Owners of large gardens want a lawn that stays short all season without walking behind a machine. They need a robotic lawn mower that works alone inside a buried boundary wire, turns back at trees and walls, and recharges itself. Cutting height is set on the mower or by phone. Children and pets may come near it, so anyone must be able to stop it at once. It lives outdoors in rain, sun and wet clippings.

We supply a large garden-machinery manufacturer, which sells the mower under its own name and reopens our terms every year. The ball bearings and shaft seals we fit must therefore be sizes that several makers hold, and blades and battery must change with hand tools.

The maker is a general appliance firm with metalworking, plastics, electronics and assembly shops, and outside suppliers for castings, forgings, extrusions, rubber, springs, motors and batteries.

| Need | Target or limit |
|---|---|
| Yearly volume | 20,000 |
| Lawn served | 4,000 m² |
| Cutting width | at least 380 mm |
| Cutting height | 25 mm or lower to 90 mm or higher |
| Slope | 40 % |
| Length, width, height | at most 750 × 600 × 320 mm |
| Mass | at most 16 kg |
| Mowing on one charge | 2 h, at 85 W on average |
| Battery voltage | 18.15 V nominal |
| Recharge | at most 2 h |
| Charging base (given) | two sprung fingers 212 mm apart, 67 mm above the ground, 21 V, 6 A; the mower backs onto them |
| Protection | IP44 |
| Safety | EN 50636-2-107; cutters still within 2 s of a stop or a lift |
| Carrying | own weight in one hand, level or nose down |
| Stop control | survives a 200 N press |

## Design

**What the slope and the lawn ask**

At the 16 kg limit the mower weighs 157 N. On a 40 % slope 157 × 0.371 = 58 N pulls it back, and I allow 15 N for rolling on grass. With 210 mm wheels that is 73 × 0.105 = 7.7 N m, or 3.8 N m for each of two driven wheels. The other cases are a collision at full speed, the owner's hand on the handle, and a hump under the cutters.

**Two discs, with the castor between them**

One disc 380 mm across is the simple answer. Placed ahead of the drive wheels and behind a castor, it needs about 157 mm of tail, 105 of wheel, 380 of disc and 166 for the castor's turning circle: 808 mm against a limit of 750. Two smaller discs side by side, 214 mm apart, take about 209 mm of length, and the castor's recess reaches back between them. The mower comes to 660 × 530 × 285 mm.

The discs cut at the same level, so their blades must not meet. With the blades straight out, the tips run at 103 mm radius. The cut is 214 + 206 = 420 mm wide, but a strip of 214 − 206 = 8 mm stays between the discs until another pass crosses it. I accept that.

**Blades that give way**

Each disc carries four thin blades on shoulder screws, free to swing back from a stone. Two run 4 mm higher and nearer the hub. A blade of 2.5 g at 85 mm radius and 3,200 rpm pulls with about 24 N, which shears the M4 screw in its metal insert with under 3 MPa. Each disc has its own motor, directly on its axis: 0.15 N m × 335 rad/s = 50 W. Steel rods 4 mm thick close the deck's sides below the blades.

**A deck that rises level and floats**

A single arm of 112 mm would tilt the discs by 34° over the 65 mm of travel that is asked. A parallelogram of a wide lower arm and two upper links keeps them level. Swinging 20.9° each way, it sets the cut from 20 to 100 mm.

A worm gear motor turns an 8 mm cross shaft with a 30 mm lever under each upper link. The deck with its motors and arms is estimated at 3.2 kg, so lifting it takes 3.2 × 9.81 × 0.112 = 3.5 N m; the motor gives 5 N m, and the worm holds the height unpowered. The levers only push from below, so a hump can lift the deck. At a 60 mm cut two tension springs take about 9 N of its weight. At 24° above level the lower arm meets the tub: from a 60 mm cut the deck can rise 46 mm, but from 100 mm only 5 to 6 mm.

**Turning on the spot**

A steered front axle with a 390 mm wheelbase and 40° of lock turns on a 465 mm radius, which is poor in corners and at the base. Two separately driven rear wheels with one castor turn on the spot. Each gear motor gives 6 N m, 12 at peak, against the 3.8 needed, and 50 rpm makes 0.55 m/s. Half the weight at the wheel's middle, 31 mm from the gearbox face, bends the 12 mm shaft with 79 × 31 = 2.4 N m, or 14 MPa. The battery sits behind the motors, where its weight gives the driven wheels grip.

The castor arm is a bent 10 mm stainless rod on one side of its wheel. Even the whole weight of 14 kg, 137 N at 72 mm, gives 100 MPa, about half the yield of 304 stainless; a kerb strike is still to be calculated.

**Feeling a tree, and stopping**

Switches behind the nose would miss a knock on the flank. Instead the whole shell floats on four rubber mounts, and a magnet under it moves over Hall sensors inside the sealed lid. At 0.55 m/s the chassis, some 11.8 kg, brings ½ × 11.8 × 0.55² = 1.8 J. Two rubber buffers behind the nose and the mounts are meant to take this up within 10 mm. Squeezed about 6 mm, the buffers take ½ × 62 × 6² / 1000 = 1.1 J; the mounts' stiffness must show that they take the rest, and the force is to be tested.

A wide red key on top of the handle opens a switch, and a ribbon switch under the handle senses a hand. Either makes the main board brake all motors without waiting for the controller. Off the ground the castor drops 8 mm, and its magnet leaves a sensor that stops the discs. Lifted by the tail, the mower still stands on the castor and the discs run on. A tilt sensor on the sensor board stops them at 30°, clear of the 21.8° of the slope, but from level ground the drive wheels are by then 366 × sin 30° = 183 mm up. Before release, a lift sensor at each rear corner of the hood must stop them sooner; how far the rear mounts stretch in a lift, and how far on rough ground, has to be worked out first.

**Two hours from the pack**

Two hours at 85 W need 170 Wh. Twenty 18650 cells, five in series and four in parallel, give 18.15 V × 9.6 Ah = 174 Wh. At 6 A they take 9.6 / 6 = 1.6 h plus the taper at the end. All five motors at peak draw 31 A, slightly over the 30 A fuse, but only for seconds.

**Water, leads and one sealed box**

Apart from the cutting motors, the charging contacts and the two switches in the handle, everything electrical sits in one tub and its lid. Its lid presses 4 mm foam by 1.5 mm; the battery cover has its own gasket. Lip seals close the wheel shafts, V-rings the lift shaft, and O-rings the motor flanges and cups. The castor's stem has no seal, only bushes with 0.2 mm of play, which is the tub's weak spot. A membrane vent evens out the pressure. The cutting motors stand under sealed cups, but from below only a labyrinth guards their shafts. Their leads leave through split grommets and run along the swing arm's axis, so that the deck's travel twists them instead of bending them. The lid connects to the main board by one plugged lead.

**What is moulded and what is metal**

At 20,000 a year the deep shapes with bosses and ribs are injection moulded; thermoformed sheet would need every boss added. Tub, lid, deck and drive wheels are PP-GF30, with walls of about 3 mm and draft. Handle, discs, arms and links are PA6-GF30, because they carry concentrated loads. The hood is ASA for the sun, the bumper tough PP, which needs a UV-stabilised grade. Slides form the pivot holes in tub, deck and swing arm.

Metal goes where plastic would creep or wear: bent stainless wire and rod, cold-headed pivot pins, sintered lift levers and wheel cores, turned aluminium disc hubs, stamped and hardened blades. Gaskets are die-cut foam. Motors, battery, screen, switches, shaft seals and bearings are bought; the castor runs on 6900 ball bearings.

**Building and opening it**

The tub takes the castor, gear motors, main board and lift motor first, then levers and links. The finished deck is pinned on from below. Handle, screen and the other two boards are fitted to the lid, which closes the tub with twelve screws. The shell, wheels and battery follow. In service the battery comes out through a cover with four screws, and each blade by one screw. A rubber hatch covers the service socket.

**Verdict on each target**

- Volume: the processes suit 20,000 a year; not costed.
- Lawn: 0.41 m × 0.55 m/s is about 810 m²/h, so one bare pass over 4,000 m² takes 4.9 h of mowing, without the recharging; coverage with overlap to be tested.
- Width: met, 420 mm less the 8 mm strip. Height: met, 20 to 100 mm.
- Slope: torque met straight uphill, 3.8 of 6 N m. Aslant, one wheel with the whole pull would need 7.7, within the 12 at peak; how long the motor bears that must be settled with its maker. Grip on wet grass to be tested. Without a holding brake an unpowered mower could roll. Aslant on the slope one wheel holds more than half the pull, so each gear motor has a spring-applied brake for the whole 58 × 0.105 = 6.1 N m at the wheel: 0.1 N m on the motor's shaft, geared 100:1, holds 10 N m. Kept open, the two brakes take 2 W of the 85 W.
- Size: met, 660 × 530 × 285 mm of 750 × 600 × 320. Mass: met, 14 kg by budget.
- Mowing time: 174 / 85 = 2.05 h with a new pack, and under 2 h once it has lost 3 %. It needs cells above 2.4 Ah, which in turn lengthen the recharge. The 85 W is to be tested: both discs at rated load alone need 100 W.
- Voltage: met. Recharge: 1.6 h leaves 0.4 h for the taper, to be checked on the cells' charging curve and tested.
- Base: met, with contacts 212 mm apart that cover the 67 mm level.
- IP44, above all at the castor's unsealed stem and the cutting motors' shafts, the safety standard, the 2 s stop, collisions, boundary wire, docking and phone control: to be tested. Stem and shafts need seals if water gets in. As drawn, a lift by the tail misses the 2 s stop: short of 30° the discs run on.
- Carrying: 137 N at rest, but in a jerk handle, screws and lid must hold three times the weight, 3 × 137 = 411 N. In the handle's bar that makes 411 × 114 / 4 / 335 = 35 MPa. Nose down it acts 38 mm above the lid and pulls each handle screw with 411 / 2 × 38 / 16.5 = 473 N, which bends the lid there with about 5,130 N mm. A 40 mm strip of bare 3 mm lid would take 5,130 / 60 = 86 MPa, about all that PP-GF30 bears; two ribs beside each screw make it 5,130 / 152 = 34 MPa. Level carrying is missed: the centre of mass lies ahead of the axle, over 98 mm from the handle, so the wrist must hold more than 137 × 0.098 = 13 N m or the nose drops. That is too much for one hand, so the handle must move forward, over the centre of mass. To be tested both ways.
- Stop control: 200 N on one stop cup is 2.2 MPa; the key itself and the handle and lid beneath are to be tested.
- Standard bearings and seals: met, with 6900, 12 × 22 × 7 and V-8A. Hand tools for blades and battery: met.

The model still lacks three changes due before release: the rear lift sensors, the larger cells and the handle further forward.

design.py (build123d, millimetres) builds the pieces and their assembly, and ends with product, the parts list, where each made piece names the folder of its shop programs. Its other words: bodies: what moves as one, the first standing still; joins: how the copies of a body hold; joints: a tree, each at 0 in the pose drawn; stops: copies that meet at the end of a range; loops: pins that close a linkage; followers: pushed along until they touch; rolls: how it runs on the floor; springs: their two ends; cables: drawn only; order: each copy with the way it comes from, and how far; show: about six seconds of the product at work; along: threaded on before the wire is fixed; bends: pressed aside as the other moves; yearly: how many are made in a year; spec: the ratings, loads, sizes and flows of such a product; drives: what moves each axis. Part 1 of 4:

FILE: design.py
"""Robomow robot lawn mower. x runs forward from the drive axle, y to the left, z up from the lawn."""
import functools
import math
from bisect import bisect

from build123d import *


# ---- Axes
AXLE_Z = 105  # radius of the drive wheels
WHEEL_Y, WHEEL_W = 150, 50  # inner face and width of a drive wheel
DISC_X, DISC_Y = 228, 107
CUT, CUT_RANGE = 60, (20, 100)  # cutting height as set, and its range
PIVOT_X, ARM_L, LINK_RISE = 38, 112, 50  # the deck's parallelogram
ARM_Z = 112
LINK_Z = ARM_Z + LINK_RISE
SWING = round(math.degrees(math.asin((CUT_RANGE[1] - CUT) / ARM_L)), 1)
FLOAT = 24  # how far the arms can rise from level
CASTOR_X, TRAIL, CASTOR_R, CASTOR_HALF = 390, 24, 55, 56
FLAP_AXIS, FLAP_OPEN = (126, 272), 100.5
KEY_TRAVEL, CASTOR_DROP = 3.2, 8
BUMP = (-10, 4)  # the shell gives so far to the rear and to the front

# ---- Mouldings and their screws
WALL, DRAFT, FINE = 3, 1, 0.6  # usual wall; degrees of draft on walls, and on ribs and pins
PILOT = {2.9: 2.3, 4.2: 3.4, 4.8: 3.9}  # cored holes for thread-forming screws
CLEAR = {2.9: 3.3, 4: 4.5, 4.2: 4.6, 4.8: 5.3}
INSERT_D, INSERT_L = 5, 6  # hole for an M4 heat-set insert; the insert is drawn as set, without the knurls that melt into the wall
PANEL_HOLE, LEAD_HOLE, LEAD_IN = 12, 20, 0.6  # for vent and socket; for a cutting motor's plug, 15.3 across corners; chamfer of a bore

# ---- Shell
HOOD_WALL, BUMPER_WALL, SEAM_GAP = 3.5, 3.8, 0.6
LEDGE = 9  # of the bumper, under the hood's rim
FOOT_Z = 105  # the hood's surface starts here, below its rim
# Hood, nose to tail: foot x, y; inner end x, y; width and fullness of the shoulder; height share and swell of the brow
HOOD_RING = [
    (497, 0, 168, 0, 70, 3.1, 0.76, 0), (494, 64, 167, 14, 72, 3.1, 0.76, 0.3), (475, 122, 161, 29, 78, 3.1, 0.72, 1.8),
    (434, 169, 152, 42, 95, 2.9, 0.62, 2), (376, 205, 139, 53, 120, 2.7, 0.53, 0), (310, 225, 122, 61, 138, 2.5, 0.5, 0),
    (236, 231, 102, 66, 146, 2.4, 0.5, 0), (160, 227, 78, 68, 140, 2.4, 0.5, 0), (85, 219, 48, 68, 115, 2.7, 0.5, 0),
    (10, 215, 10, 68, 95, 3.1, 0.5, 0), (-62, 214, -18, 66, 95, 3.1, 0.5, 0), (-118, 202, -34, 58, 100, 2.9, 0.5, 0),
    (-143, 156, -42, 44, 85, 3.0, 0.5, 0), (-150, 80, -46, 22, 70, 3.2, 0.5, 0), (-152, 0, -47, 0, 70, 3.2, 0.5, 0)]
CROWN = [(-220, 196), (-140, 236), (-70, 258), (0, 265), (80, 271), (160, 284), (240, 281), (320, 267), (400, 247), (480, 223), (560, 194)]  # centre line: x, z
CAMBER, HAUNCH = 2400, 21  # the crown falls by y * y / CAMBER, and rises by HAUNCH over the wheels
SEAM = [(-200, 204), (-150, 204), (-130, 204), (-114, 208), (-90, 234), (-48, 253), (0, 254), (40, 240), (68, 217), (94, 190), (113, 168), (127, 165), (160, 166),
        (235, 168), (300, 162), (350, 155), (395, 152), (422, 151), (440, 142), (462, 126), (478, 125), (500, 125), (560, 125)]  # between hood and bumper: x, z
# Bumper, nose to tail: lower edge x, y; ledge of the rubbing band; shoulder crease x, y, z
BUMPER_RING = [
    (505, 0, 2.5, 500, 0, 112), (502, 62, 2.5, 496, 61, 112), (489, 116, 2.5, 483, 114, 112), (469, 160, 2.5, 462, 156, 112), (441, 202, 2.5, 435, 198, 110),
    (401, 245, 3, 393, 234, 136), (343, 267, 3, 337, 252, 154), (270, 266, 3, 266, 251, 161), (195, 259, 3, 193, 246, 163), (145, 255, 3, 145, 242, 162),
    (120, 253, 3, 121, 239, 161), (108, 250, 3, 108, 236, 164), (96, 236, 1, 94, 229, 184), (58, 226, 1, 58, 219, 217), (0, 218, 1, 0, 211, 233),
    (-58, 215, 1, -58, 208, 218), (-100, 214, 1, -98, 207, 186), (-124, 214, 2, -119, 207, 150), (-138, 204, 3, -131, 198, 140), (-144, 180, 3, -138, 177, 150),
    (-149, 140, 3, -143, 138, 165), (-155, 72, 3, -149, 72, 170), (-157, 0, 3, -151, 0, 170)]
BAND_Z = (52, 98)
BUMPER_RIBS = (7, 12, 17, 21, 25, 29, 33)  # the sections that carry a rib, counted from the nose
TAIL_RIB_PITCH, LEDGE_GAP = 37, 33  # ribs across the tail; half of the gap in the ledge, for the tub's nose post
ARCH_R = 111
UNDERSIDE = [(-220, 82), (-ARCH_R, 82), (ARCH_R, 63), (436, 63), (466, 72), (486, 75), (580, 75)]  # lower edge of the bumper: x, z
OPENING = [(-200, 79, 0), (184, 79, 58)]  # in the hood, round the console
SHELL_SCREWS = [(443, 106, 178), (300, 188, 204), (165, 188, 208), (-30, 158, 252.5)]  # x, y, and the level where hood and bumper meet
SHELL_WASHER, TOWER_BORES = (4.3, 16, 1.2), (16.6, 9.2, 9.2, 9.2)  # the two front screws have washers
FRAME_TABS = [[(429, 90), (476, 90), (470, 106), (459, 125), (446, 141), (429, 156.5)], [(287, 178), (313, 178), (317, 209), (283, 213.5)],
              [(152, 178), (178, 178), (182, 214.5), (147, 213)], [(-42, 148), (-18, 148), (-15, 174), (-45, 172.5)]]  # the bumper's inner frame
MOUNTS = [(441, 28), (-86, 155)]  # rubber mounts of the shell
MOUNT_D, MOUNT_H = 15, 25
MAGNET_AT, MAGNET_TUBE = (338, 0, 212), 15.5
BADGE_Z, BADGE = 179, (24, 33, 3)

# ---- Chassis
FLOOR_Z, FLANGE_Z, RIM_Z = 45, 190, 195
NECK_Y, SIDE_WALL = 76, 3.6
NECK_RIBS, SADDLE_Y = (96, 150, 204, 250, 296, 344), (58, 112)
BOX_PLAN = [(-116.5, 120, 12), (-99, 137, 12), (28, 137, 6)]  # left halves of outlines at the rim: x, y, corner radius
NECK_PLAN = [(176, NECK_Y, 20), (196, 62, 20), (262, 62, 20), (290, 88, 20), (419, 88, 10)]
PLAN = [*BOX_PLAN, (BOX_PLAN[-1][0], NECK_Y, 0), *NECK_PLAN]
HINGE_FLOOR, NOSE_FLOOR = 136, 146
NECK_FLOOR = [(0, HINGE_FLOOR), (66, HINGE_FLOOR), (124, 168), (176, 168), (202, NOSE_FLOOR), (440, NOSE_FLOOR)]  # x, z
CHIN = [(6, FLOOR_Z), (30, FLOOR_Z + 24)]  # slope at the front of the rear box
FLOOR_NOTCH = (-64.5, -59.5, 126, 140)
POST_HALF, POST_WALL = 29, 3.6
POST_BACK = [(463, FLANGE_Z), (464, 133), (473, 117), (473.5, 77)]  # x, z
POST_FRONT = [(467.5, FLANGE_Z), (476, 150), (481, 120), (485.2, 100), (487.9, 96), (488.6, 77)]  # edge of its three legs, whose tips end the shell's travel
POST_HAUNCH = [(462, 130), (468.5, 125.5)]  # x, z: lower edge of the webs, where they run into the post's back
POST_RIBS, POST_RIB_Z = (9, 17.6), (100, 160)  # y of the ribs between the legs, and their ends above the buffers
NOSE_WEB_Y = 21  # where the outer webs meet the front wall, and ribs inside carry them on
BUFFER, BUFFER_AT, BUFFER_PEG = (8, 20, 18), (477, 13.2, 87), (8.4, 11)  # bore, diameter, length; seat; peg's diameter and length
RIM_W, GROOVE_W = 7, 4.5
LID_SEAL, SEAL_H, SEAL_SQUEEZE = (0.2, GROOVE_W - 0.2), 4, 1.5  # closed-cell foam in that groove: its edges from the outline, its thickness, and how far the lid's tongue presses it
LID_SCREWS = [(-128, 55, 0), (-113, 139.3, -45), (39.5, 114, 180), (163, 87.5, -90), (318, 99.5, -90), (430.5, 62, 180)]  # x, y, direction to the wall
CHEEK_Y = (97, 131)  # the two cheeks of each pivot
EYE_W, PIN_D, PIN_HOLE = 29.4, 8, 8.2
PIN_SEAT = CHEEK_Y[1] + 2.3  # under the collar of a pivot pin
PIN_GRIP, PIN_TAIL, PIN_COLLAR, PIN_KNOB, PIN_GROOVE, CLIP_T, PIN_NOSE = 38.7, 4, (12, 2), 10.5, 7, 0.9, 1
HOOK_AT, HOOK_GROOVE = 7.5, 6.5  # for a balance spring
PAD_Y, FLANGE_T = 144, 4  # seat of a drive motor's flange
FLANGE_HOLES = [(x, z) for x in (-15.5, 15.5) for z in (-27, 27)]
BAY = (-103, -33, -47, 90)  # battery bay: x0, x1, y0, y1
BAY_TOP, BAY_R = 108, 5
PACK, CELL_D, PAD, PAD_YS = (67, 135, 57), 18.6, (26, 28, 12), (-24, 72)  # battery, and the two foam pads under it
COVER = (-111.2, -24.8, -79, 122)
COVER_BULGE, BULGE_H, PAD_SEAT = (-100, -49, -45, 100), 6, -2.2
BULGE_X = (COVER_BULGE[0] + COVER_BULGE[1]) / 2
COVER_SCREWS = [(x, y) for x in (-96, -41) for y in (-65, 108)]
COVER_T, REBATE, HEAD_SINK = 2.5, 5.8, 3.6
GROOVE, GROOVE_TOP = (2.6, 7.8), 69  # round the bay, from its outline
GASKET, GASKET_T, GASKET_SQUEEZE = (2.7, 7.7), 5, 1.8  # lies at the top of that groove
TONGUE = (3.8, 6.6)  # the cover's tall rim, which stiffens it and presses the gasket
HATCH, SOCKET_AT = (-97, -43, -121, -80.5), (-79, -101, 60)
SOCKET_WELL, HATCH_GRIP = (26, 28, 5), 0.4  # the hatch's collar is so much larger than the well on each side
PLUG_AT, PLUG, PLUG_FLANGE, PLUG_PITCH = (-84, 78, BAY_TOP), (16, 8.4, 16), (33, 12, 2.5), 25  # the battery slides onto this plug in the bay's roof
CUTTER_LEADS, CUTTER_LANES = [(40, -59.5), (40, 14.5)], (-25.5, -19.5)  # right and left: their grommets, and their y under the clamp
CONTACT_X, CONTACT_Y, CONTACT_Z = -121, 106, 52  # charging contacts on the rear wall
CONTACT_W, CONTACT_L, CONTACT_T, CONTACT_BEND, CONTACT_HOLES, TAB_W, TAB_L = 16, 34, 0.8, 1, (6, 24), 6.3, 19
TAB_SLOT, TAB_SEAT = (4, 9.5, 1.5), 6.3  # in the rear wall, for the plug that seals a contact's tab; depth of the wall under the contact
BEARING = (10, 22, 6)  # 6900
SEAT_MOUTH, SEAT_DRAFT = 22.02, 0.52  # its moulded seat closes to a press fit
BUSH, BUSH_FLANGE, BUSH_TOP = (10.2, 12, 10), (18, 1), 178  # the stem turns and slides in two flanged plain bushes, with play enough to drop by its own weight
STEM_TOP = BUSH_TOP + BUSH_FLANGE[1] + CASTOR_DROP
STEM_MAGNET = (12, 18, 3)  # on the stem's washer, under the lift sensor
ROD_D, ROD_BEND, ROD_Z, ROD_Y = 10, 12, 124, -72  # castor arm
END_THREAD = (13, 16.5)  # M6 in both its ends: depth of thread and of drill

# ---- Lid and console
LID_T, DOME_Z, TOWER_Z = 2.7, 208, 256
TOWER = (-50, 116, -71, 71)  # it leaves 29 for the fingers in front of the handle
SCREEN_X, SCREEN, WINDOW = 10, (67.2, 105.5, 5), (56, 97)  # 4.3 inch touchscreen module
SCREEN_GASKET, SCREEN_PAD, SCREEN_PAD_X = 2, (10, 84, 6), (-16, 36)
AERIAL, AERIAL_AT, AERIAL_PITCH = (15, 60, 0.8), (88, 26, 246), 52
FLAP_PLAN = [(-76, 73, 6), (173, 73, 52)]
FLAP_WALL, FLAP_DOME, FLAP_SKIRT = 2.5, (240, 284, 2500), (257.5, 270.5)  # dome: x and z of its top, radius
HINGE_LUG_Y, HINGE_BOSS, FLAP_PIN = (64.1, 68.1), (7, 69.4), (3, 8)  # the boss's diameter and outer face
GRIP = (-117, -79, -74.5, 74.5)  # its ends stop the shell sideways before the flap is touched
GRIP_Z, LEG_AT, LEG = (238, 254), (-98, 57), (33, 26)
LEG_GASKET, LEG_GASKET_T, LEG_POCKET = (-8, 13, -8, 8), 2.2, 1.5  # about the leg's screw
KEY, KEY_SKIRT, KEY_TOP = (-118, -79, -66, 66), 259, 268
KEY_POST_Y, WELL_Z, KEY_RIBS = 31, 246, (10.5, 17.5, 255.5)  # the ribs' x and y from the middle, and their lower edge
SWITCH_Z, PIP_GAP = 253, 0.3
SWITCH, PLUNGER_AT, PLUNGER_TOP, PLUNGER_TRAVEL, SWITCH_TAGS, TAG_L = (13.3, 5.3, 7), -3.5, 10.4, 3.3, (-3.8, 3.8), 4.5  # long-stroke microswitch
LEAD_AHEAD, LEAD_D, PLUG_HOLE = 8.2, 2.6, 5.2  # the stop lead runs down the left leg and the grip lead down the right; the holes pass their JST SH plugs, 4.9 across corners
LEG_LEAD = (LEG_AT[0] + LEAD_AHEAD, LEG_AT[1])
RIBBON, RIBBON_X, RIBBON_LEAD_Y = (10, 80, 2), -86, -16  # the grip switch, under the handle
ROCKER_AT, ROCKER_HOLE, ROCKER_TILT = (88, -35, TOWER_Z), 20, 10  # main switch, under the flap
VENT_AT = (228, 0)

# ---- Boards: outline x0, x1, y0, y1; height of the underside; screws; sockets
BOARD_T = 1.6
MAIN_BOARD, MAIN_Z = (-108, -24, -84, 120), 119
MAIN_SCREWS = [(x, y) for x in (-98, -41) for y in (-43.5, 35)] + [(-41, 82), (-63, 73)]
MAIN_PROPS = (-84.5, -52)  # ribs under the board's left end, between the sockets
MAIN_NOTCH = (-110, -77, 70, 87)  # for the battery's leads
DISPLAY_BOARD, DISPLAY_Z = (-38, 62, -64, 64), 243
DISPLAY_SCREWS = [(x, y) for x in (-32, 56) for y in (-58, 0, 58)]
AERIAL_SCREWS = [(AERIAL_AT[0], AERIAL_AT[1] + way * AERIAL_PITCH / 2) for way in (1, -1)]
SENSOR_BOARD, SENSOR_Z = (306, 404, -76, 76), 198
SENSOR_SCREWS = [(x, y) for x in (312, 398) for y in (-48, 48)]
MAIN_SOCKETS = {"battery": (-101.5, 56), "thermistor": (-102.5, 94), "left contact": (-101, 111), "right contact": (-100, -73), "service": (-82, -77), "lift": (-72, 41.5), "home": (-58, 41.5), "lid": (-102.5, -22),
                "left wheel": (-33, 101), "right wheel": (-33, -63), "left cutter": (-33, 15), "right cutter": (-33, -24)}
DISPLAY_SOCKETS = {"main": (-30, -22), "stop": (-30, 34), "grip": (-30, -44), "sensors": (54, -24), "switch": (54, -44), "screen": (52, 22)}
SENSOR_SOCKET, AERIAL_SOCKET = (313, -24), (22, 28)

# ---- Drive wheels: z runs outward from the inner face
RIM_R, TREAD_R, LUGS, SPOKES = 93, 97, 22, 5
HUB_Z, WEB_Z, CAP_R = 8, 39, 42
CORE_D, CORE_RIBS, CORE_FLANGE, WHEEL_HUB = 18, (6, 3.6), (24, 3), 26.6  # steel core of the hub: its ribs' number and diameter, its flange; the plastic round it
WHEEL_WASHER = (6.6, 22, 2)  # ISO 7094
CAP_LEDGE, CAP_HOOK = 2.4, (0.6, 8)  # top of the cap's rim; reach and width of the five hooks over it
DRIVE_D, DRIVE_SHAFT, DRIVE_HEX, DRIVE_PCD, DRIVE_PILOT = 42, 12, 10, 36, 22  # gear motor
GEARBOX_L, DRIVE_MOTOR_L, DRIVE_BRAKE_L = 50, 58, 22  # the brake sits between the motor and its sensor cap

# ---- Deck: origin between the discs, in the plane of the outer blades
DECK_WALL = 3.5
COMB_Z, PLATE_Z, BOWL_Z = -3, 18, 30  # undersides
CUTTER_SEAT = BOWL_Z + DECK_WALL
BOWL_R = (102, 91)
RECESS = (CASTOR_X - DISC_X, 83)  # round the castor
SKIRT_FOOT = [(-71, 0, 0), (-109, 38, 3), (-109, 158, 20), (-52, 214, 40), (0, 221, 60), (55, 215, 60), (104, 190, 50), (143, 145, 50), (154, 100, 14), (142, 60, 0)]
SKIRT_TOP = [(-69, 0, 0), (-107, 38, 3), (-107, 156, 20), (-51, 210, 40), (0, 217, 60), (50, 209, 60), (88, 180, 50), (118, 139, 50), (126, 100, 14), (114, 60, 0)]
COMB = [(-109, 150, 0), (-109, 217, 4), (-61, 228, 40), (34, 237, 80), (78, 238, 20), (128, 224, 4), (129, 200, 3), (150, 187, 40), (168, 163, 60), (180, 131, 60), (184, 84, 9), (100, 70, 0)]
COMB_SLOTS = [(167, 104), (162, 128), (153, 151), (138, 174)]
GUARDS = {"inner": ((110, 209), (-100, 186)), "middle": ((91, 220), (-90, 198)), "outer": ((74, 230), (-73, 212))}
GUARD_D, GUARD_BEND, GUARD_Z = 4, 5, (-7.5, 12)  # the bends wedge in the mouths of their holes
GUARD_OVER = 4  # end of a guard above its boss, for a push-on retainer
TOWER_X = PIVOT_X + ARM_L - DISC_X
CUTTER_D, CUTTER_L, CUTTER_PCD, CUTTER_SHAFT = 56, 38, 36, 10  # cutting motor
CUP_EARS, CUP_H = (39, 3), 47  # radius and number
DISC_R, DISC_Z, HUB_TOP = 88, 13.5, 29
HUB_D, HUB_BOSS, HUB_FLANGE, HUB_EDGE, PEG_R, PEG_D = 34, 18, 4, 0.5, 13, 4
KEYWAY = (3, 6.4)  # DIN 6885 key 3 x 3: width, and floor from the axis
BLADE_RINGS = [(78, 0, 0), (48, 90, 4)]  # radius of the pivots, angle, height; the tips of the two discs pass at 4.7
BLADE, BLADE_PITCH, BLADE_HOLE, BLADE_SLOT = (35, 18, 0.6), 15, 6, (8, 4.5)
BLADE_BEVEL, BLADE_LAND, BLADE_CORNER = 20, 0.1, 0.5
SHOULDER = (5.6, 1.2)  # of a blade screw
DISC_TURNS = (8, 62)

# ---- Linkage: origin on the rear pivot
ARM_TOP, ARM_HALF = 2, 7
CLAMP_AT = [(61, -46), (61, 1)]
ARM_STOP = (70, 60)  # rear edge and y of the two float stops
LINK_HALF, FINGER_PIN = 6, (8, 40)
FINGER_AT = (30, LINK_HALF + FINGER_PIN[0] / 2)  # on the lift lever
SEAL_FITTED = 3  # V-ring V-8A, 3.7 wide when free, as it stands between wall and lever
LEVER_Y, LEVER_W, LEVER_HUB = round(NECK_Y - (RIM_Z - LINK_Z) * math.tan(math.radians(DRAFT)) + SEAL_FITTED, 1), 8, 8  # inner face of each of the two levers
LIFT_FACE, LIFT_SHAFT, LIFT_FLAT = 71.2, 8, 7  # worm gear motor, and the cross shaft through it
SHAFT_END, LIFT_PIN, LIFT_PIN_Y = 86, (3, 28), 31  # the pin drives the shaft, and its long end works the home switch
HOME_AT = (57.5, LIFT_PIN_Y, 144.5)  # foot of that switch, which opens at the lowest cut
SET_SCREW = (4, 5)  # locks a lever on the shaft's flat
LIFT_HOLES = [(19, -15), (19, 15)]
BALANCE_SPRING = dict(wire=1.1, outer=10, active_coils=58, free_length=80)
KEY_SPRING = dict(wire=0.7, outer=11, active_coils=5, free_length=24)


# ---------------------------------------------------------------- shapes that the mouldings share
def slope(degrees):
    return math.tan(math.radians(degrees))


def both_sides(half):
    """A whole outline from its left half."""
    return [*half, *[(x, -y, *r) for x, y, *r in reversed(half) if y]]


def mirrored(points):
    return [(x, side * y, *rest) for x, y, *rest in points for side in (1, -1)]


def oblong(x0, x1, y0, y1, r=0):
    return [(x0, y0, r), (x1, y0, r), (x1, y1, r), (x0, y1, r)]


def around(x, y, length, width, r=0):
    return oblong(x - length / 2, x + length / 2, y - width / 2, y + width / 2, r)


def outline(corners, z=0, grow=0):
    """A closed wire at level z through corners (x, y, radius), moved outward by grow."""
    corners = [(Vector(c[0], c[1], z), c[2] if len(c) > 2 else 0) for c in corners]
    if sum(a[0].cross(b[0]).Z for a, b in zip(corners, corners[1:] + corners[:1])) < 0:
        corners.reverse()
    bends = []
    for (a, _), (p, r), (b, _) in zip(corners[-1:] + corners[:-1], corners, corners[1:] + corners[:1]):
        u, v = (p - a).normalized(), (b - p).normalized()
        turn = math.atan2(u.cross(v).Z, u.dot(v))
        out = Vector(u.Y + v.Y, -u.X - v.X).normalized()
        p += out * (grow / math.cos(turn / 2))
        r = max(r + grow * math.copysign(1, turn), 0.4) if r else 0
        cut = r * abs(math.tan(turn / 2))
        bends.append((p - u * cut, p - out * math.copysign(r / math.cos(turn / 2) - r, turn), p + v * cut, r))
    edges = []
    for (start, middle, end, r), following in zip(bends, bends[1:] + bends[:1]):
        if r:
            edges.append(Edge.make_three_point_arc(start, middle, end))
        if (following[0] - end).length > 1e-6:
            edges.append(Edge.make_line(end, following[0]))
    return Wire(edges)


def drafted(corners, z0, z1, grow=0, draft=DRAFT):
    """A prism on the outline at z0 that narrows toward z1."""
    return Solid.make_loft([outline(corners, z0, grow), outline(corners, z1, grow - abs(z1 - z0) * slope(draft))], ruled=True)


def band(corners, z0, z1, inner, outer, draft=DRAFT):
    """A wall along the outline, between two offsets at z0, that thins toward z1."""
    return drafted(corners, z0, z1, outer, draft) - drafted(corners, z0, z1, inner, -draft)


def post(x, y, z0, z1, d, draft=FINE):
    """A round boss or core pin, d across at z0, that narrows toward z1."""
    plane, length = Plane((x, y, z0), x_dir=(1, 0, 0), z_dir=(0, 0, z1 - z0)), abs(z1 - z0)
    return Solid.make_cone(d / 2, d / 2 - length * slope(draft), length, plane) if draft else Solid.make_cylinder(d / 2, length, plane)


def rib(a, b, z0, z1, t, draft=FINE):
    """A straight rib from a to b, t thick at z0, that thins toward z1."""
    a, b = Vector(a), Vector(b)
    side = Vector(a.Y - b.Y, b.X - a.X).normalized() * (t / 2)
    return drafted([tuple(p)[:2] for p in (a + side, a - side, b - side, b + side)], z0, z1, 0, draft)


def mouth(x, y, z, way, d, size=LEAD_IN):
    """The lead-in of a bore, d across, that runs from level z up (1) or down (-1)."""
    return post(x, y, z - way * 0.3, z + way * (size + 0.3), d + 2 * size + 0.6, 45)


def cheek(free, root, y, z0, z1):
    """One side of a fork, from x = root to its free edge and from z0 to its tip; edge and tip lead the eye in."""
    way, tip = math.copysign(1, root - free), z1 - math.copysign(1.5, z1 - z0)
    plan = [(x, y + v) for x, v in both_sides([(free, 1.2), (free + way * 2, 2.25), (root, 2.25)])]
    return drafted(plan, z0, tip, 0, 0.52) + drafted(plan, tip, z1, -abs(tip - z0) * slope(0.52), 25)


def across(profile, y0, y1):
    """A side profile (x, z, radius) drawn out from y0 to y1."""
    return Solid.extrude(Face(Plane.XZ.offset(-y0) * outline(profile)), (0, y1 - y0, 0))


def turned(profile):
    """A profile (radius, z, corner radius) turned about z."""
    return Solid.revolve(Face(Plane.XZ * outline(profile)), 360, Axis.Z)


def sideways(x, y, z, side=1):
    """A place whose z points to the left (1) or to the right (-1)."""
    return Location(Plane((x, side * y, z), x_dir=(1, 0, 0), z_dir=(0, side, 0)))


def rearward(x, y, z):
    """A place whose z points to the rear, and whose x points up."""
    return Location(Plane((x, y, z), x_dir=(0, 0, 1), z_dir=(-1, 0, 0)))


def forward(x, y, z):
    """A place whose z points to the front."""
    return Location((x, y, z), (0, 90, 0))


def downward(x, y, z):
    """A place whose z points down."""
    return Location((x, y, z), (180, 0, 0))


def polar(r, degrees):
    return r * math.cos(math.radians(degrees)), r * math.sin(math.radians(degrees))


# ---------------------------------------------------------------- the shell's surfaces
def fair(rows, steps, flipped=()):
    """Points on the smooth curve that the rows steer; the columns in flipped change sign beyond both ends."""
    beyond = lambda end, near: [-v if k in flipped else v for k, v in enumerate(near)] if flipped else [2 * a - b for a, b in zip(end, near)]
    rows, out = [beyond(rows[0], rows[1]), *rows, beyond(rows[-1], rows[-2])], []
    for k in range((len(rows) - 3) * steps + 1):
        i = min(k // steps, len(rows) - 4)
        t = k / steps - i
        shares = ((1 - t) ** 3, 3 * t ** 3 - 6 * t * t + 4, 3 * (t + t * t - t ** 3) + 1, t ** 3)
        out.append([sum(s * v for s, v in zip(shares, column)) / 6 for column in zip(*rows[i:i + 4])])
    return out


def profile_of(rows):
    """The faired side profile as a function z(x)."""
    xs, zs = zip(*fair(rows, 40))

    def z_at(x):
        i = min(max(bisect(xs, x), 1), len(xs) - 1)
        return zs[i - 1] + (zs[i] - zs[i - 1]) * (x - xs[i - 1]) / (xs[i] - xs[i - 1])
    return z_at


centre_z, seam_z = profile_of(CROWN), profile_of(SEAM)


def ease(t):
    t = min(max(t, 0), 1)
    return t * t * (3 - 2 * t)


def crown_z(x, y):
    return centre_z(x) - y * y / CAMBER + HAUNCH * ease((abs(y) - 65) / 85) * ease((0.7 * abs(y) + 45 - x) / 125)


def hood_point(row, turn, beyond=0.0, swell=0.0):
    """A point of the hood's section: turn runs 0 to 1 round the shoulder, beyond 0 to 1 on over the crown."""
    x, y, xi, yi, wide, n = row[:6]
    run, (c, s) = math.hypot(xi - x, yi - y), polar(1, 90 * turn)
    r = (abs(c) ** n + abs(s) ** n) ** (-1 / n)
    d = 5 * r * s + (wide - 5) * (1 - r * c) + beyond * (run - wide)
    z = FOOT_Z + (crown_z(x + (xi - x) * d / run, y + (yi - y) * d / run) - FOOT_Z) * r * s
    return Vector(x + (xi - x) * (d - swell) / run, y + (yi - y) * (d - swell) / run, z)


def hood_at(row, level):
    """The point of a section at the height level(x)."""
    low, high = 0, 1
    for _ in range(20):
        p = hood_point(row, turn := (low + high) / 2)
        low, high = (turn, high) if p.Z < level(p.X) else (low, turn)
    return p


def hood_sections(brow):
    sections = []
    for row in fair(HOOD_RING, 4, (1, 3)):
        n, share, swell = row[5:]
        at = math.degrees(math.atan2(share, (1 - share ** n) ** (1 / n))) / 90
        turns = [at * k for k in (0, 0.25, 0.48, 0.67, 0.81, 0.9, 0.955, 1)] + [at + (1 - at) * k for k in (0.05, 0.12, 0.22, 0.34, 0.47, 0.6, 0.73, 0.86, 1)]
        swells = (0, 0, 0, 0, 0, -0.1, -0.3, 0.5, 0.7, 0.6, 0.3, 0.1, 0, 0, 0, 0, 0)
        sections.append([hood_point(row, t, 0, s * swell * brow) for t, s in zip(turns, swells)] + [hood_point(row, 1, k) for k in (0.1, 0.24, 0.41, 0.6, 0.8, 1)])
    return sections


def bumper_sections():
    """Lower edge, rubbing band, flank, rounded crease, shoulder and ledge."""
    rows, sections = fair(BUMPER_RING, 4, (1, 4)), []
    seam = [tuple(hood_at(row, seam_z)) for row in fair(HOOD_RING, 80, (1, 3))]
    square = lambda line, i, step: Vector(line[i - step][1] - line[i + step][1], line[i + step][0] - line[i - step][0]).normalized() if step <= i < len(line) - step else Vector(1 if i > step else -1, 0)
    on_seam = lambda p: Vector(p.X, p.Y, seam_z(p.X))
    for k, (x, y, ledge, *crease) in enumerate(rows):
        i = min(range(len(seam)), key=lambda i: math.dist(seam[i][:2], crease[:2])) if 0 < k < len(rows) - 1 else bool(k) * (len(seam) - 1)
        inward, over, crease = square(rows, k, 1), square(seam, i, 12), Vector(crease)
        top, end = on_seam(Vector(seam[i]) - over * 0.5), on_seam(Vector(seam[i]) + over * LEDGE)
        rub = Vector(x, y, BAND_Z[1]) + inward * 1.5
        step = rub + inward * ledge + Vector(0, 0, 3)
        before, after = crease + (step - crease).normalized() * 5, crease + (top - crease).normalized() * 5
        sections.append([Vector(x, y, BAND_Z[0]), rub, step, before, (before + after) / 4 + crease / 2, after, top, end])
    return sections


def inside(sections, wall):
    """The sections moved inward by the wall, square to their surface."""
    out = []
    for k, row in enumerate(sections):
        out.append([])
        for j, p in enumerate(row):
            along = sections[k + 1][j] - sections[k - 1][j] if 0 < k < len(sections) - 1 else Vector(0, -1 if k else 1, 0)
            normals = [along.cross(b - a).normalized() for a, b in zip(row[max(j - 1, 0):j + 1], row[max(j, 1):j + 2])]
            n = sum(normals, Vector()).normalized()
            out[-1].append(p - n * (wall / n.dot(normals[0])))
    return out


def skin(outer, inner, outer_creases=(), inner_creases=()):
    """The left half of a shell, lofted from nose to tail through the sections of its wall."""
    def curves(points, creases):
        ends = [0, *creases, len(points) - 1]
        return [Edge.make_spline(points[a:b + 1], parameters=list(range(b - a + 1))) if b > a + 1 else Edge.make_line(points[a], points[b]) for a, b in zip(ends, ends[1:])]
    return Solid.make_loft([Wire([*curves(a, outer_creases), Edge.make_line(a[-1], b[-1]), *curves(b, inner_creases), Edge.make_line(b[0], a[0])]) for a, b in zip(outer, inner)])


def under_seam(lift):
    with BuildPart() as below:
        with BuildSketch(Plane.XZ):
            with BuildLine():
                top = Spline([(x, z + lift) for x, z in fair(SEAM, 4)])
                Polyline(top @ 1, ((top @ 1).X, 0), ((top @ 0).X, 0), top @ 0)
            make_face()
        extrude(amount=300, both=True)
    return below.part


def up_to(shell, x, y):
    """The height of the middle of a shell's wall over x, y."""
    levels = [p.Z for p, _ in shell.find_intersection_points(Axis((x, y, 0), (0, 0, 1)))]
    return (min(levels) + max(levels)) / 2


def wall_rib(shell, before, foot, after, bottom):
    """An upright rib inside a shell's wall, from the level bottom to the seam; it stands square to the line before, after."""
    along = Vector(after.X - before.X, after.Y - before.Y).normalized()
    inward = Vector(-along.Y, along.X)

    def in_wall(z):
        start = Vector(foot.X, foot.Y, z) - inward * 20
        near, far = sorted((p for p, _ in shell.find_intersection_points(Axis(start, inward))), key=lambda p: (p - start).length)[:2]
        return (near + far) / 2
    top = seam_z(foot.X) - 6
    for _ in range(3):  # into the middle of the ledge
        top = seam_z(in_wall(top).X) - BUMPER_WALL / 2
    root = [in_wall(bottom + (top - bottom) * k / 20) for k in range(21)]
    corners = [*root, root[5] + inward * 8, root[0] + inward * 1.2]
    return Solid.make_loft([Wire.make_polygon([p + along * side * (0.8 + (p.Z - bottom) * slope(FINE)) for p in corners]) for side in (1, -1)], ruled=True)


def end_rib(shell, y, way, top, edge=None, foot=None):
    """A rib along x inside the nose (1) or the tail (-1), up to the level top. With an edge it is a stop, which stands out to that x down to the level foot."""
    def in_wall(z):
        xs = [p.X for p, _ in shell.find_intersection_points(Axis((0, y, z), (way, 0, 0))) if p.X * way > 0]
        return Vector((min(xs) + max(xs)) / 2, y, z)
    bottom = UNDERSIDE[-1 if way > 0 else 0][1] + 3
    root = [in_wall(bottom + (top - bottom) * k / 20) for k in range(21)]
    edge, foot = edge or root[-1].X - way * 0.2, foot or bottom + 6
    corners = [*root, Vector(edge, y, top), Vector(edge + way * (top - foot) * slope(FINE), y, foot), root[0] - Vector(way * 1.2, 0, 0)]
    return Solid.make_loft([Wire.make_polygon([p + Vector(0, side * (0.8 + (p.Z - bottom) * slope(FINE)), 0) for p in corners]) for side in (1, -1)], ruled=True)


def gusset(shell, x, y, foot):
    """A web fore and aft of a hanging boss, from just above its foot into the shell's wall."""
    corners = [*[Vector(x + u, y, up_to(shell, x + u, y)) for u in range(-20, 21, 4)], Vector(x + 4, y, foot + 1), Vector(x - 4, y, foot + 1)]
    return Solid.make_loft([Wire.make_polygon([p + Vector(0, side * (0.6 + (p.Z - foot) * slope(FINE)), 0) for p in corners]) for side in (1, -1)], ruled=True)


def hanging_boss(shell, x, y, foot, d, bore):
    """A boss from the level foot up into the shell's wall, its end following the slope of the wall, and its core pin."""
    marks = [Vector(x + u, y + v, up_to(shell, x + u, y + v)) for u, v in ((-3, -3), (3, -3), (0, 4))]
    roof = Plane(marks[0], z_dir=(marks[1] - marks[0]).cross(marks[2] - marks[0]))
    boss = post(x, y, foot, foot + 90, d, -FINE).split(roof, keep=Keep.BOTTOM)
    return boss, post(x, y, foot, foot + 90, bore, 0.5).split(roof.offset(-HOOD_WALL / 2 - 0.4), keep=Keep.BOTTOM)


# ---------------------------------------------------------------- shell
def make_hood():
    shell = skin(hood_sections(True), inside(hood_sections(False), HOOD_WALL))
    mount_top = FLANGE_Z + MOUNT_H
    bosses = [hanging_boss(shell, x, y, z, 8, PILOT[4.2]) for x, y, z in SHELL_SCREWS] + [hanging_boss(shell, x, y, mount_top, 9.4, 4.4) for x, y in MOUNTS]
    with BuildPart() as hood:
        add(shell)
        add(under_seam(SEAM_GAP), mode=Mode.SUBTRACT)
        add(drafted(both_sides(OPENING), 290, 180, 0.3), mode=Mode.SUBTRACT)
        add([boss for boss, _ in bosses] + [gusset(shell, x, y, mount_top) for x, y in MOUNTS])
        add([pin for _, pin in bosses] + [post(x, y, mount_top, mount_top + INSERT_L + 0.5, INSERT_D, 0) for x, y in MOUNTS], mode=Mode.SUBTRACT)
        mirror(about=Plane.XZ)
        # tube that holds the magnet over the bump sensors
        x, y, z = MAGNET_AT
        tube, pin = hanging_boss(hood.part, x, y, z, MAGNET_TUBE, 11)
        add(tube)
        add([pin, post(x, y, z, z + 4, 12.15, 0)], mode=Mode.SUBTRACT)
    return hood.part


def make_bumper():
    outer = bumper_sections()
    inner = inside([[row[k] for k in (0, 1, 2, 4, 6, 7)] for row in outer], BUMPER_WALL)
    for row, lining in zip(outer, inner):  # the ledge's inner edge has draft
        end = row[-1] + (row[-1] - row[-2]).normalized() * 0.8
        lining[-1] = Vector(end.X, end.Y, seam_z(end.X) - BUMPER_WALL * math.hypot(1, seam_z(end.X + 0.5) - seam_z(end.X - 0.5)))
    frame_top, frame_bottom = under_seam(-0.3), under_seam(-3)
    shell = skin(outer, inner, (1, 2, 3, 5, 6), (1, 2, 3, 4))
    with BuildPart() as bumper:
        add([shell, *[wall_rib(shell, *(row[0] for row in outer[k - 1:k + 2]), UNDERSIDE[-1][1] + 3) for k in BUMPER_RIBS]])
        add([end_rib(shell, k * TAIL_RIB_PITCH, -1, 178) for k in (1, 2)])
        # stops: on the tub's rim at the tail, and beside the nose post
        tail, nose = BOX_PLAN[0][0] - RIM_W - BUMP[1], BUMPER_RING[0][0] - 20
        add([end_rib(shell, 3 * TAIL_RIB_PITCH, -1, seam_z(tail) - BUMPER_WALL / 2, tail + 0.1, FLANGE_Z - 6), end_rib(shell, LEDGE_GAP + 1.6, 1, seam_z(nose) - BUMPER_WALL / 2, nose)])
        add(drafted([(nose - 8, -5), (nose + 7, -5), (nose + 6.8, 17), (nose + 6, LEDGE_GAP), (nose - 8, LEDGE_GAP)], seam_z(nose) + 2, seam_z(nose) - 8), mode=Mode.SUBTRACT)
        with BuildSketch(Plane.XZ):  # lower edge and wheel arch
            Polygon(*UNDERSIDE, (UNDERSIDE[-1][0], 0), (UNDERSIDE[0][0], 0), align=None)
            with BuildLine():
                arch = CenterArc((0, AXLE_Z), ARCH_R, 3, 174)
                Polyline(arch @ 1, arch @ 1 + arch % 1 * 70, arch @ 0 - arch % 0 * 70, arch @ 0)
            make_face()
        extrude(amount=-300, mode=Mode.SUBTRACT)
        add(drafted(oblong(-139, -100, -10, OPENING[0][1], 4), 215, 180), mode=Mode.SUBTRACT)  # no ledge behind the handle
        for tab, (x, y, z), bore in zip(FRAME_TABS, SHELL_SCREWS, TOWER_BORES):  # tabs and towers that the hood is screwed to
            level = seam_z(tab[0][0])
            add([drafted(tab, level - 30, level + 8) & frame_top, post(x, y, z, seam_z(x) - 15, bore + 5.2, -DRAFT)])
            add(drafted(tab, level - 32, level + 8, 1.2) & frame_bottom, mode=Mode.SUBTRACT)
            add([post(x, y, z - WALL, seam_z(x) - 20, bore, -DRAFT), post(x, y, z, z - WALL, CLEAR[4.2], -DRAFT)], mode=Mode.SUBTRACT)
        mirror(about=Plane.XZ)
        add(end_rib(bumper.part, 0.01, -1, 178))
    return bumper.part


def nose_arc():
    """Three points of the hood's nose behind the badge."""
    row = fair(HOOD_RING, 1, (1, 3))[0]
    return [hood_at(row, lambda x: BADGE_Z + k * BADGE[1] * 0.4) for k in (-1, 0, 1)]


def badge_place():
    low, middle, high = nose_arc()
    up = (high - low).normalized()
    return Plane(middle, x_dir=(0, 1, 0), z_dir=Vector(0, 1, 0).cross(up)).offset(0.08)


def make_badge():
    wide, tall, high = BADGE
    bend = Edge.make_three_point_arc(*nose_arc()).radius
    with BuildPart() as badge:
        for z, size in ((-1.5, 1), (0.6, 0.97), (high - 1.2, 0.84), (high - 0.6, 0.55)):
            with BuildSketch(Plane.XY.offset(z)):
                Ellipse(wide * size / 2, tall * size / 2)
        loft()
        with Locations((0, 0, -bend)):
            Cylinder(bend, 2 * wide, rotation=(0, 90, 0), mode=Mode.SUBTRACT)
    return badge.part


# ---------------------------------------------------------------- chassis
PLUG_SCREWS = [(PLUG_AT[0] + way * PLUG_PITCH / 2, PLUG_AT[1]) for way in (1, -1)]
BUFFER_SEATS = [forward(*seat) for seat in mirrored([BUFFER_AT])]


def switch_cradle(high, play):
    """A block that holds a microswitch so high above a floor, and its pockets for case, lead-in, tags and lead; origin under the switch's foot."""
    long, wide, _ = SWITCH
    case = around(0, 0, long + play, wide + play)
    return drafted(around(0, 0, long + 4.6, wide + 4.6, 2), -high - 1, 4, 0, FINE), [
        drafted(case, 0, 3.5, 0, 0), drafted(case, 3.5, 4, 0, -45), drafted(around(0, 0, long - 1.6, wide - 1.2), 0, -high, 0, FINE), rib((SWITCH_TAGS[1], 0), (SWITCH_TAGS[1], -6), 4, -high, 3.4)]


def lid_lugs(z0, z1):
    return [Pos(x, y) * Rot(0, 0, math.copysign(1, y) * way) * drafted([(-4.3, -4.3, 4), (6.5, -4.3, 0), (6.5, 4.3, 0), (-4.3, 4.3, 4)], z0, z1) for x, y, way in mirrored(LID_SCREWS)]


def tub_body(wall, top):
    """Rear box and neck, less the wall: the tub's outside, or its room."""
    grow = (top - RIM_Z) * slope(DRAFT) - wall * SIDE_WALL / WALL
    (x0, z0), (x1, z1) = CHIN
    chin = [(x0 - 10, z0 - 10 + wall * math.sqrt(2)), (x1, z1 + wall * math.sqrt(2)), (x1, z0 - 10)]
    under_neck = Solid.extrude(Face(Plane.XZ.offset(100) * outline([(-20, HINGE_FLOOR), *NECK_FLOOR[1:], (NECK_FLOOR[-1][0], 100), (-20, 100)], 0, wall)), (0, 200, 0))
    box = drafted(both_sides(BOX_PLAN), top, FLOOR_Z + wall, grow) - across(chin, -150, 150)
    return box + (drafted(both_sides([(10, NECK_Y, 0), *NECK_PLAN]), top, HINGE_FLOOR - 5, grow) - under_neck)


def behind(profile, shift=0):
    """The room behind an upright side profile of the nose post."""
    (x0, z0), *middle, (x1, z1) = [(x + shift, z) for x, z in profile]
    return across([(x0, z0 + 5), (x0, z0), *middle, (x1, z1), (x1, z1 - 5), (CASTOR_X, z1 - 5), (CASTOR_X, z0 + 5)], -2 * POST_HALF, 2 * POST_HALF)


def nose_bracket():
    """The shelf for the front mounts, the nose post as a plain block, and the webs between them, which stay clear of the swinging castor."""
    (x, y), wall, (back, _), (tip, foot) = MOUNTS[0], NECK_PLAN[-1][0] - 2, POST_BACK[0], POST_FRONT[-1]
    clear = [(CASTOR_X, NOSE_FLOOR + 2), (wall, NOSE_FLOOR + 2), (x + 8, POST_BACK[1][1] + 1), *POST_HAUNCH, *[(u + 0.5, z) for u, z in POST_BACK[2:]], (CASTOR_X, foot)]
    lines = [((wall, 0), (x + 2, 0)), ((x + 2, -13), (x + 2, 13)), *[line for s in (1, -1) for line in (((wall, NOSE_WEB_Y * s), (x + 3, 12 * s)), ((x + 1.5, 11.4 * s), (back + 13, (POST_HALF - 2.6) * s)))]]
    with BuildPart() as bracket:
        add([rib(a, b, FLANGE_Z - 2, foot + 3, 3.8, 0.52) for a, b in lines])
        add(behind(POST_BACK, POST_WALL / 2), mode=Mode.INTERSECT)
        add(STEM * turned([(u - CASTOR_X, z) for u, z in clear]), mode=Mode.SUBTRACT)
        add(drafted(both_sides([(wall, y + 16), (x + 9, y + 8, 8), (back + 1, POST_HALF - 1)]), FLANGE_Z, FLANGE_Z - 3.2))
        add([post(u, v, FLANGE_Z - 1, FLANGE_Z - 4, 11) for u, v in mirrored(MOUNTS[:1])])
        add(drafted(oblong(back - 5, tip + 3, -POST_HALF, POST_HALF), FLANGE_Z, foot, 0, FINE) - behind(POST_BACK))
    return bracket.part


def post_core():
    """What the slide at the nose leaves open: all ahead of the post's legs, and the two ribbed channels between them."""
    (back, top), (tip, foot) = POST_BACK[0], POST_FRONT[-1]
    block = drafted(oblong(back, tip + 10, -POST_HALF - 3, POST_HALF + 3), top, foot - 2, 0, 0)
    channels = [drafted([(back, s * 2.2), (tip + 5, s * 1.8), (tip + 5, s * (POST_HALF - 4.2)), (back, s * (POST_HALF - 4.6))], top, foot - 2, 0, 0) for s in (1, -1)]
    plate = [*[(x + POST_WALL, z) for x, z in POST_BACK[:2]], (BUFFER_AT[0], POST_BACK[2][1] + 0.5), (BUFFER_AT[0], foot)]
    ribs = [forward(back, 0, 0) * rib(*[(-z, s * y) for z in POST_RIB_Z], 0, tip + 5 - back, POST_WALL + 0.4) for y in POST_RIBS for s in (1, -1)]
    return (block - behind(POST_FRONT)).fuse(*[channel.cut(behind(plate), *ribs) for channel in channels])


@functools.cache
def tub_plain():
    """The tub as the two halves of its mould form it."""
    plan, roof, ledge = both_sides(PLAN), BAY_TOP + WALL, FLOOR_Z + REBATE
    room, within, bay = tub_body(WALL, RIM_Z + 1), tub_body(0.6, RIM_Z), oblong(*BAY, BAY_R)
    notches = [oblong(*FLOOR_NOTCH[:2], side * FLOOR_NOTCH[2], side * FLOOR_NOTCH[3]) for side in (1, -1)]
    with BuildPart() as outside:
        add(tub_body(0, FLANGE_Z - 1))
        add([drafted(plan, FLANGE_Z, z, RIM_W) for z in (RIM_Z, FLANGE_Z - WALL)])
        add(lid_lugs(FLANGE_Z, RIM_Z) + lid_lugs(FLANGE_Z, FLANGE_Z - WALL) + [post(x, y, FLANGE_Z - WALL, RIM_Z - 14, 8) for x, y, _ in mirrored(LID_SCREWS)])
        for side in (1, -1):
            # shelf and cheeks that carry the deck's linkage
            add(drafted(oblong(24, PIVOT_X + 12, side * (CHEEK_Y[0] - 4), side * (CHEEK_Y[1] + 4), 2), FLANGE_Z, FLANGE_Z - WALL))
            add([cheek(PIVOT_X + 10.5, 23, side * y, FLANGE_Z - WALL, ARM_Z - 10) for y in CHEEK_Y])
            x, y = MOUNTS[1]
            add(drafted([(x - 13, side * 140), (x - 8, side * (y + 8), 7), (x + 8, side * (y + 8), 7), (x + 13, side * 140)], FLANGE_Z, FLANGE_Z - 4))
        add(nose_bracket())
    with BuildPart() as tub:
        add(outside.part)
        add(room, mode=Mode.SUBTRACT)
        add(band(plan, RIM_Z, FLANGE_Z, 0, GROOVE_W), mode=Mode.SUBTRACT)
        # battery bay, service well and board posts
        add([drafted(oblong(COVER[0] - 1.5, COVER[1] + WALL, COVER[2] - 4, COVER[3] + 2.4, 2), FLOOR_Z + 1, ledge + 2.6) & within, drafted(bay, ledge + 1, roof, GROOVE[0], FINE)])
        add([drafted(bay, ledge + 1, GROOVE_TOP + WALL, GROOVE[1] + 2.6, FINE) & within, *[post(x, y, BAY_TOP + 1, MAIN_Z - 2, 6.4) for x, y in PLUG_SCREWS]])
        add([drafted(notch, FLOOR_Z + 1, FLOOR_Z + WALL + 1.5, WALL) & within for notch in notches])
        add([drafted(oblong(*HATCH, 4), FLOOR_Z + 1, FLOOR_Z + COVER_T + WALL, WALL), drafted(around(*SOCKET_AT[:2], *SOCKET_WELL), FLOOR_Z + 1, SOCKET_AT[2] + WALL, WALL)])
        add([post(x, y, ledge, ledge + 14, 8.4) for x, y in COVER_SCREWS] + [post(x, y, roof, MAIN_Z, 6.4) for x, y in MAIN_SCREWS])
        add([rib((x, BAY[3] + 1), (x, MAIN_BOARD[3] - 2), ledge + 1, MAIN_Z, 3.2) for x in MAIN_PROPS])
        # castor tower and ribs
        add(post(CASTOR_X, 0, NOSE_FLOOR + 1, BUSH_TOP, BUSH[1] + 8))
        ribs = [rib((70, 0), (CASTOR_X - 7, 0), HINGE_FLOOR, BUSH_TOP - 1, 2.8), *[rib((x, -90), (x, 90), HINGE_FLOOR, BUSH_TOP - 3, 2.8) for x in (*NECK_RIBS, CASTOR_X)]]
        ribs += [rib((CASTOR_X + 7, 0), (NECK_PLAN[-1][0], 0), NOSE_FLOOR, BUSH_TOP - 1, 3.2),
                 *[rib((NECK_RIBS[-1] - 2, y), (NECK_PLAN[-1][0], y), NOSE_FLOOR, FLANGE_Z - WALL, 3.2) for y in (NOSE_WEB_Y, -NOSE_WEB_Y)]]
        saddles = [rib((BAY[1] + 1, side * y), (30, side * y), FLOOR_Z, AXLE_Z - 8, 2.8) for y in SADDLE_Y for side in (1, -1)]  # under the gear motors
        cradle = sideways(0, 0, AXLE_Z) * post(0, 0, -PAD_Y, PAD_Y, DRIVE_D + 1, 0)
        add([(web - cradle) & within for web in ribs + saddles])
        add(across(oblong(PIVOT_X - 6, PIVOT_X + 24, HINGE_FLOOR + 2, LINK_Z + 20), LIFT_FACE, NECK_Y - 2))  # seat of the lift motor
        add(across(oblong(PIVOT_X - 8, PIVOT_X + 8, HINGE_FLOOR + 2, LINK_Z + 8), -LIFT_FACE, 2 - NECK_Y))  # bearing of the cross shaft
        cradle, pockets = switch_cradle(HOME_AT[2] - HINGE_FLOOR - WALL, -0.08)  # a press fit
        add(Pos(HOME_AT) * cradle)
        add([Pos(HOME_AT) * pocket for pocket in pockets], mode=Mode.SUBTRACT)
        add([drafted(oblong(*COVER, 6), FLOOR_Z, ledge), drafted(bay, ledge, BAY_TOP, 0, FINE), band(bay, ledge, GROOVE_TOP, *GROOVE, FINE), drafted(oblong(*HATCH, 4), FLOOR_Z, FLOOR_Z + COVER_T),
             drafted(around(*SOCKET_AT[:2], *SOCKET_WELL), FLOOR_Z + COVER_T, SOCKET_AT[2]), *[drafted(notch, FLOOR_Z, FLOOR_Z + 1.5, 0, 10) for notch in notches]], mode=Mode.SUBTRACT)
        holes = [post(x, y, RIM_Z, RIM_Z - 14, PILOT[4.2] + 0.1) for x, y, _ in mirrored(LID_SCREWS)]
        holes += [post(x, y, FLANGE_Z, FLANGE_Z - 4, CLEAR[4] + 0.1) for x, y in mirrored(MOUNTS)]
        holes += [post(x, y, ledge, ledge + 11.6, PILOT[4.2]) for x, y in COVER_SCREWS]
        holes += [post(x, y, MAIN_Z, roof - 1, PILOT[2.9]) for x, y in MAIN_SCREWS]
        holes += [post(x, y, HINGE_FLOOR, HINGE_FLOOR + WALL, LEAD_HOLE, 0) for x, y in CUTTER_LEADS] + [post(*SOCKET_AT, SOCKET_AT[2] + WALL, PANEL_HOLE, 0)]
        holes += [drafted(around(*PLUG_AT[:2], *PLUG[:2], 1), roof, BAY_TOP, 0.6, -DRAFT), *[post(x, y, BAY_TOP, BAY_TOP + 7.6, PILOT[2.9]) for x, y in PLUG_SCREWS]]
        holes += [post(CASTOR_X, 0, BUSH_TOP, NOSE_FLOOR, BUSH[1], 0), mouth(CASTOR_X, 0, NOSE_FLOOR, 1, BUSH[1]), mouth(CASTOR_X, 0, BUSH_TOP, -1, BUSH[1])]
        add(holes, mode=Mode.SUBTRACT)
    return tub.part


def pivot_core(start, face):
    """The pin that forms a pivot hole along z, from start in to the inner cheek, with a lead-in at the outer face."""
    r = PIN_HOLE / 2
    return turned([(0, CHEEK_Y[0] - 4), (r, CHEEK_Y[0] - 4), (r, face - LEAD_IN), (r + LEAD_IN + 0.3, face + 0.3), (r + LEAD_IN + 0.3, start), (0, start)])

def tub_side_cores(side):
    """What the slide on one side leaves open."""
    cores = [sideways(0, PAD_Y, AXLE_Z, side) * core for core in (post(0, 0, 0, -15, DRIVE_D + 0.5), post(0, 0, 0, -1.6, DRIVE_D + 5.4), *[post(x, z, 0, -10, PILOT[4.2]) for x, z in FLANGE_HOLES])]
    cores += [sideways(PIVOT_X, 0, z, side) * pivot_core(PAD_Y, CHEEK_Y[1] + 2.25 - (FLANGE_Z - WALL - z) * slope(0.52)) for z in (ARM_Z, LINK_Z)]
    cores += [sideways(PIVOT_X, CHEEK_Y[0], LINK_Z, side) * post(0, 0, 0, LIFT_FACE - 1 - CHEEK_Y[0], LIFT_SHAFT + 0.1, 0)]
    if side > 0:
        cores += [sideways(PIVOT_X + x, NECK_Y - 1, LINK_Z + z) * post(0, 0, 0, length, d, 0) for x, z in LIFT_HOLES for length, d in ((-4.5, CLEAR[4]), (PAD_Y - NECK_Y + 1, 8.2))]
    return cores


def tab_slots():
    return [rearward(CONTACT_X, y, CONTACT_Z + CONTACT_L) * drafted(around(-CONTACT_T / 2, 0, *TAB_SLOT), 1 - TAB_SEAT, -11, 0, FINE) for y in (CONTACT_Y, -CONTACT_Y)]


def make_tub():
    with BuildPart() as tub:
        add(tub_plain())
        for side in (1, -1):
            with Locations(sideways(0, PAD_Y, AXLE_Z, side)):  # seat of the drive motor
                add([post(0, 0, -10, 0, DRIVE_D + 8.6), *[post(x, z, -10, 0, 8.4) for x, z in FLANGE_HOLES], *[rib((0.7 * x, 0.7 * z), (0.92 * x, 0.92 * z), -10, 0, 3) for x, z in FLANGE_HOLES]])
            with Locations(rearward(CONTACT_X, side * CONTACT_Y, CONTACT_Z)):  # bosses of a charging contact
                add([*[post(u, 0, -8, 0, 6.6) for u in CONTACT_HOLES], rib((CONTACT_HOLES[0], 0), (CONTACT_HOLES[1], 0), -8, 0, 2.4)])
                add([post(u, 0, 0, -7, PILOT[2.9]) for u in CONTACT_HOLES], mode=Mode.SUBTRACT)
        add([*tub_side_cores(1), *tub_side_cores(-1), *tab_slots(), post_core()], mode=Mode.SUBTRACT)
        with Locations(*BUFFER_SEATS):  # pegs of the buffers
            add(post(0, 0, 0, BUFFER_PEG[1], BUFFER_PEG[0]))
            add(post(0, 0, BUFFER_PEG[1], 0, 3.6), mode=Mode.SUBTRACT)
    return tub.part


def make_lid_seal():
    with BuildPart() as seal:
        with BuildSketch():
            add(Face(outline(both_sides(PLAN), 0, LID_SEAL[1]), [outline(both_sides(PLAN), 0, LID_SEAL[0])]))
        extrude(amount=SEAL_H)
    return seal.part


@functools.cache
def lid_plain():
    """The lid as the two halves of its mould form it."""
    plan, ceiling = both_sides(PLAN), TOWER_Z - LID_T
    with BuildPart() as lid:
        add([drafted(plan, RIM_Z, RIM_Z + WALL, RIM_W), *lid_lugs(RIM_Z, RIM_Z + WALL)])
        add([band(plan, RIM_Z, FLANGE_Z + SEAL_H - SEAL_SQUEEZE, 1, GROOVE_W - 1), drafted(plan, RIM_Z + WALL, DOME_Z, -0.4, 6), drafted(oblong(*TOWER, 8), DOME_Z, TOWER_Z)])
        add([drafted(plan, RIM_Z, DOME_Z - WALL, -WALL, 6), drafted(oblong(*TOWER, 8), DOME_Z - WALL, ceiling, -LID_T)], mode=Mode.SUBTRACT)
        within = drafted(plan, RIM_Z, DOME_Z - 1, -1.5, 6)  # ribs
        add([web & within for web in (*[rib((x, -140), (x, 140), DOME_Z - WALL, RIM_Z + 1, 2.2) for x in (TOWER[0] - 5, *NECK_RIBS[1:5])], rib((CASTOR_X, -140), (CASTOR_X, 140), DOME_Z - WALL, SENSOR_Z + 2, 2.2),
                                      *[rib((TOWER[1] + 1, y), (420, y), DOME_Z - WALL, SENSOR_Z + 2, 2.2) for y in (-36, 36)],
                                      *[rib((-118, y), (30, y), DOME_Z - WALL, RIM_Z + 2, 2.2) for y in (-104, 104)],
                                      # beside the handle's screws
                                      *[rib((-118, side * LEG_AT[1] + v), (TOWER[0] - 5, side * LEG_AT[1] + v), DOME_Z - WALL, RIM_Z + 1, 2.2) for side in (1, -1) for v in (-10, 10)])])
        add([post(x, y, ceiling, DISPLAY_Z, 6.4) for x, y in DISPLAY_SCREWS] + [post(x, y, DOME_Z - WALL, SENSOR_Z, 6.4) for x, y in SENSOR_SCREWS])
        add([post(x, y, ceiling, AERIAL_AT[2], 6.4) for x, y in AERIAL_SCREWS])
        add(band(around(SCREEN_X, 0, *SCREEN[:2]), ceiling, ceiling - 4, 0.3, 1.9))  # locates the screen
        holes = [drafted(around(SCREEN_X, 0, *WINDOW, 2), ceiling, TOWER_Z, 0, -20), post(*VENT_AT, DOME_Z - WALL, DOME_Z, PANEL_HOLE, 0), post(*ROCKER_AT, ceiling, ROCKER_HOLE, 0)]
        holes += [post(x, y, DOME_Z - WALL, DOME_Z, PLUG_HOLE, 0) for x, y in mirrored([LEG_LEAD])]
        holes += [post(x, y, RIM_Z, RIM_Z + WALL, CLEAR[4.2], 0) for x, y, _ in mirrored(LID_SCREWS)] + [post(x, y, DOME_Z - WALL, DOME_Z, CLEAR[4.8], 0) for x, y in mirrored([LEG_AT])]
        holes += [post(x, y, DISPLAY_Z, ceiling, PILOT[2.9]) for x, y in DISPLAY_SCREWS] + [post(x, y, SENSOR_Z, DOME_Z - 1.5, PILOT[2.9]) for x, y in SENSOR_SCREWS]
        holes += [post(x, y, AERIAL_AT[2], ceiling, PILOT[2.9]) for x, y in AERIAL_SCREWS]
        add(holes, mode=Mode.SUBTRACT)
    return lid.part


def make_lid():
    x, z = FLAP_AXIS
    lug = [(x - 32, TOWER_Z), (x - 16, TOWER_Z), (x + 5.9, z - 0.3, 4), (x + 0.9, z + 5.8, 4)]
    with BuildPart() as lid:
        add(lid_plain())
        for side in (1, -1):
            add(across(lug, *(side * y for y in HINGE_LUG_Y)))
            with Locations(sideways(x, 0, z, side)):
                add(post(0, 0, HINGE_LUG_Y[1], HINGE_BOSS[1], HINGE_BOSS[0]))
                add(post(0, 0, HINGE_LUG_Y[0], HINGE_BOSS[1], FLAP_PIN[0], 0), mode=Mode.SUBTRACT)
    return lid.part


def flap_dome(wall):
    x, z, r = FLAP_DOME
    return Solid.make_sphere(r - wall, Plane((x, 0, z - r), x_dir=(0, 0, -1), z_dir=(0, 1, 0)))


@functools.cache
def flap_plain():
    plan, (x0, x1) = both_sides(FLAP_PLAN), [c[0] for c in FLAP_PLAN]
    with BuildPart() as flap:
        add(drafted(plan, 266, 290, 0, DRAFT) + drafted(plan, 266, 250, 0, -DRAFT))
        add(flap_dome(0), mode=Mode.INTERSECT)
        fillet(flap.faces().filter_by(GeomType.SPHERE).edges(), 2)
        add(drafted(plan, 249, 290, 17 * slope(DRAFT) - FLAP_WALL) & flap_dome(FLAP_WALL), mode=Mode.SUBTRACT)
        add(across([(x0 - 5, FLAP_SKIRT[0]), (x1 + 5, FLAP_SKIRT[1]), (x1 + 5, 240), (x0 - 5, 240)], -80, 80), mode=Mode.SUBTRACT)
        add([post(TOWER[0] + 10, y, TOWER_Z, 270, 3, -DRAFT) & flap_dome(1) for y in (-55, 55)])  # feet
    return flap.part


def flap_pin_holes(side):
    return sideways(FLAP_AXIS[0], 68, FLAP_AXIS[1], side) * post(0, 0, 0, 10, FLAP_PIN[0] + 0.25, 0)


def make_flap():
    with BuildPart() as flap:
        add(flap_plain())
        add([flap_pin_holes(1), flap_pin_holes(-1)], mode=Mode.SUBTRACT)
    return flap.part
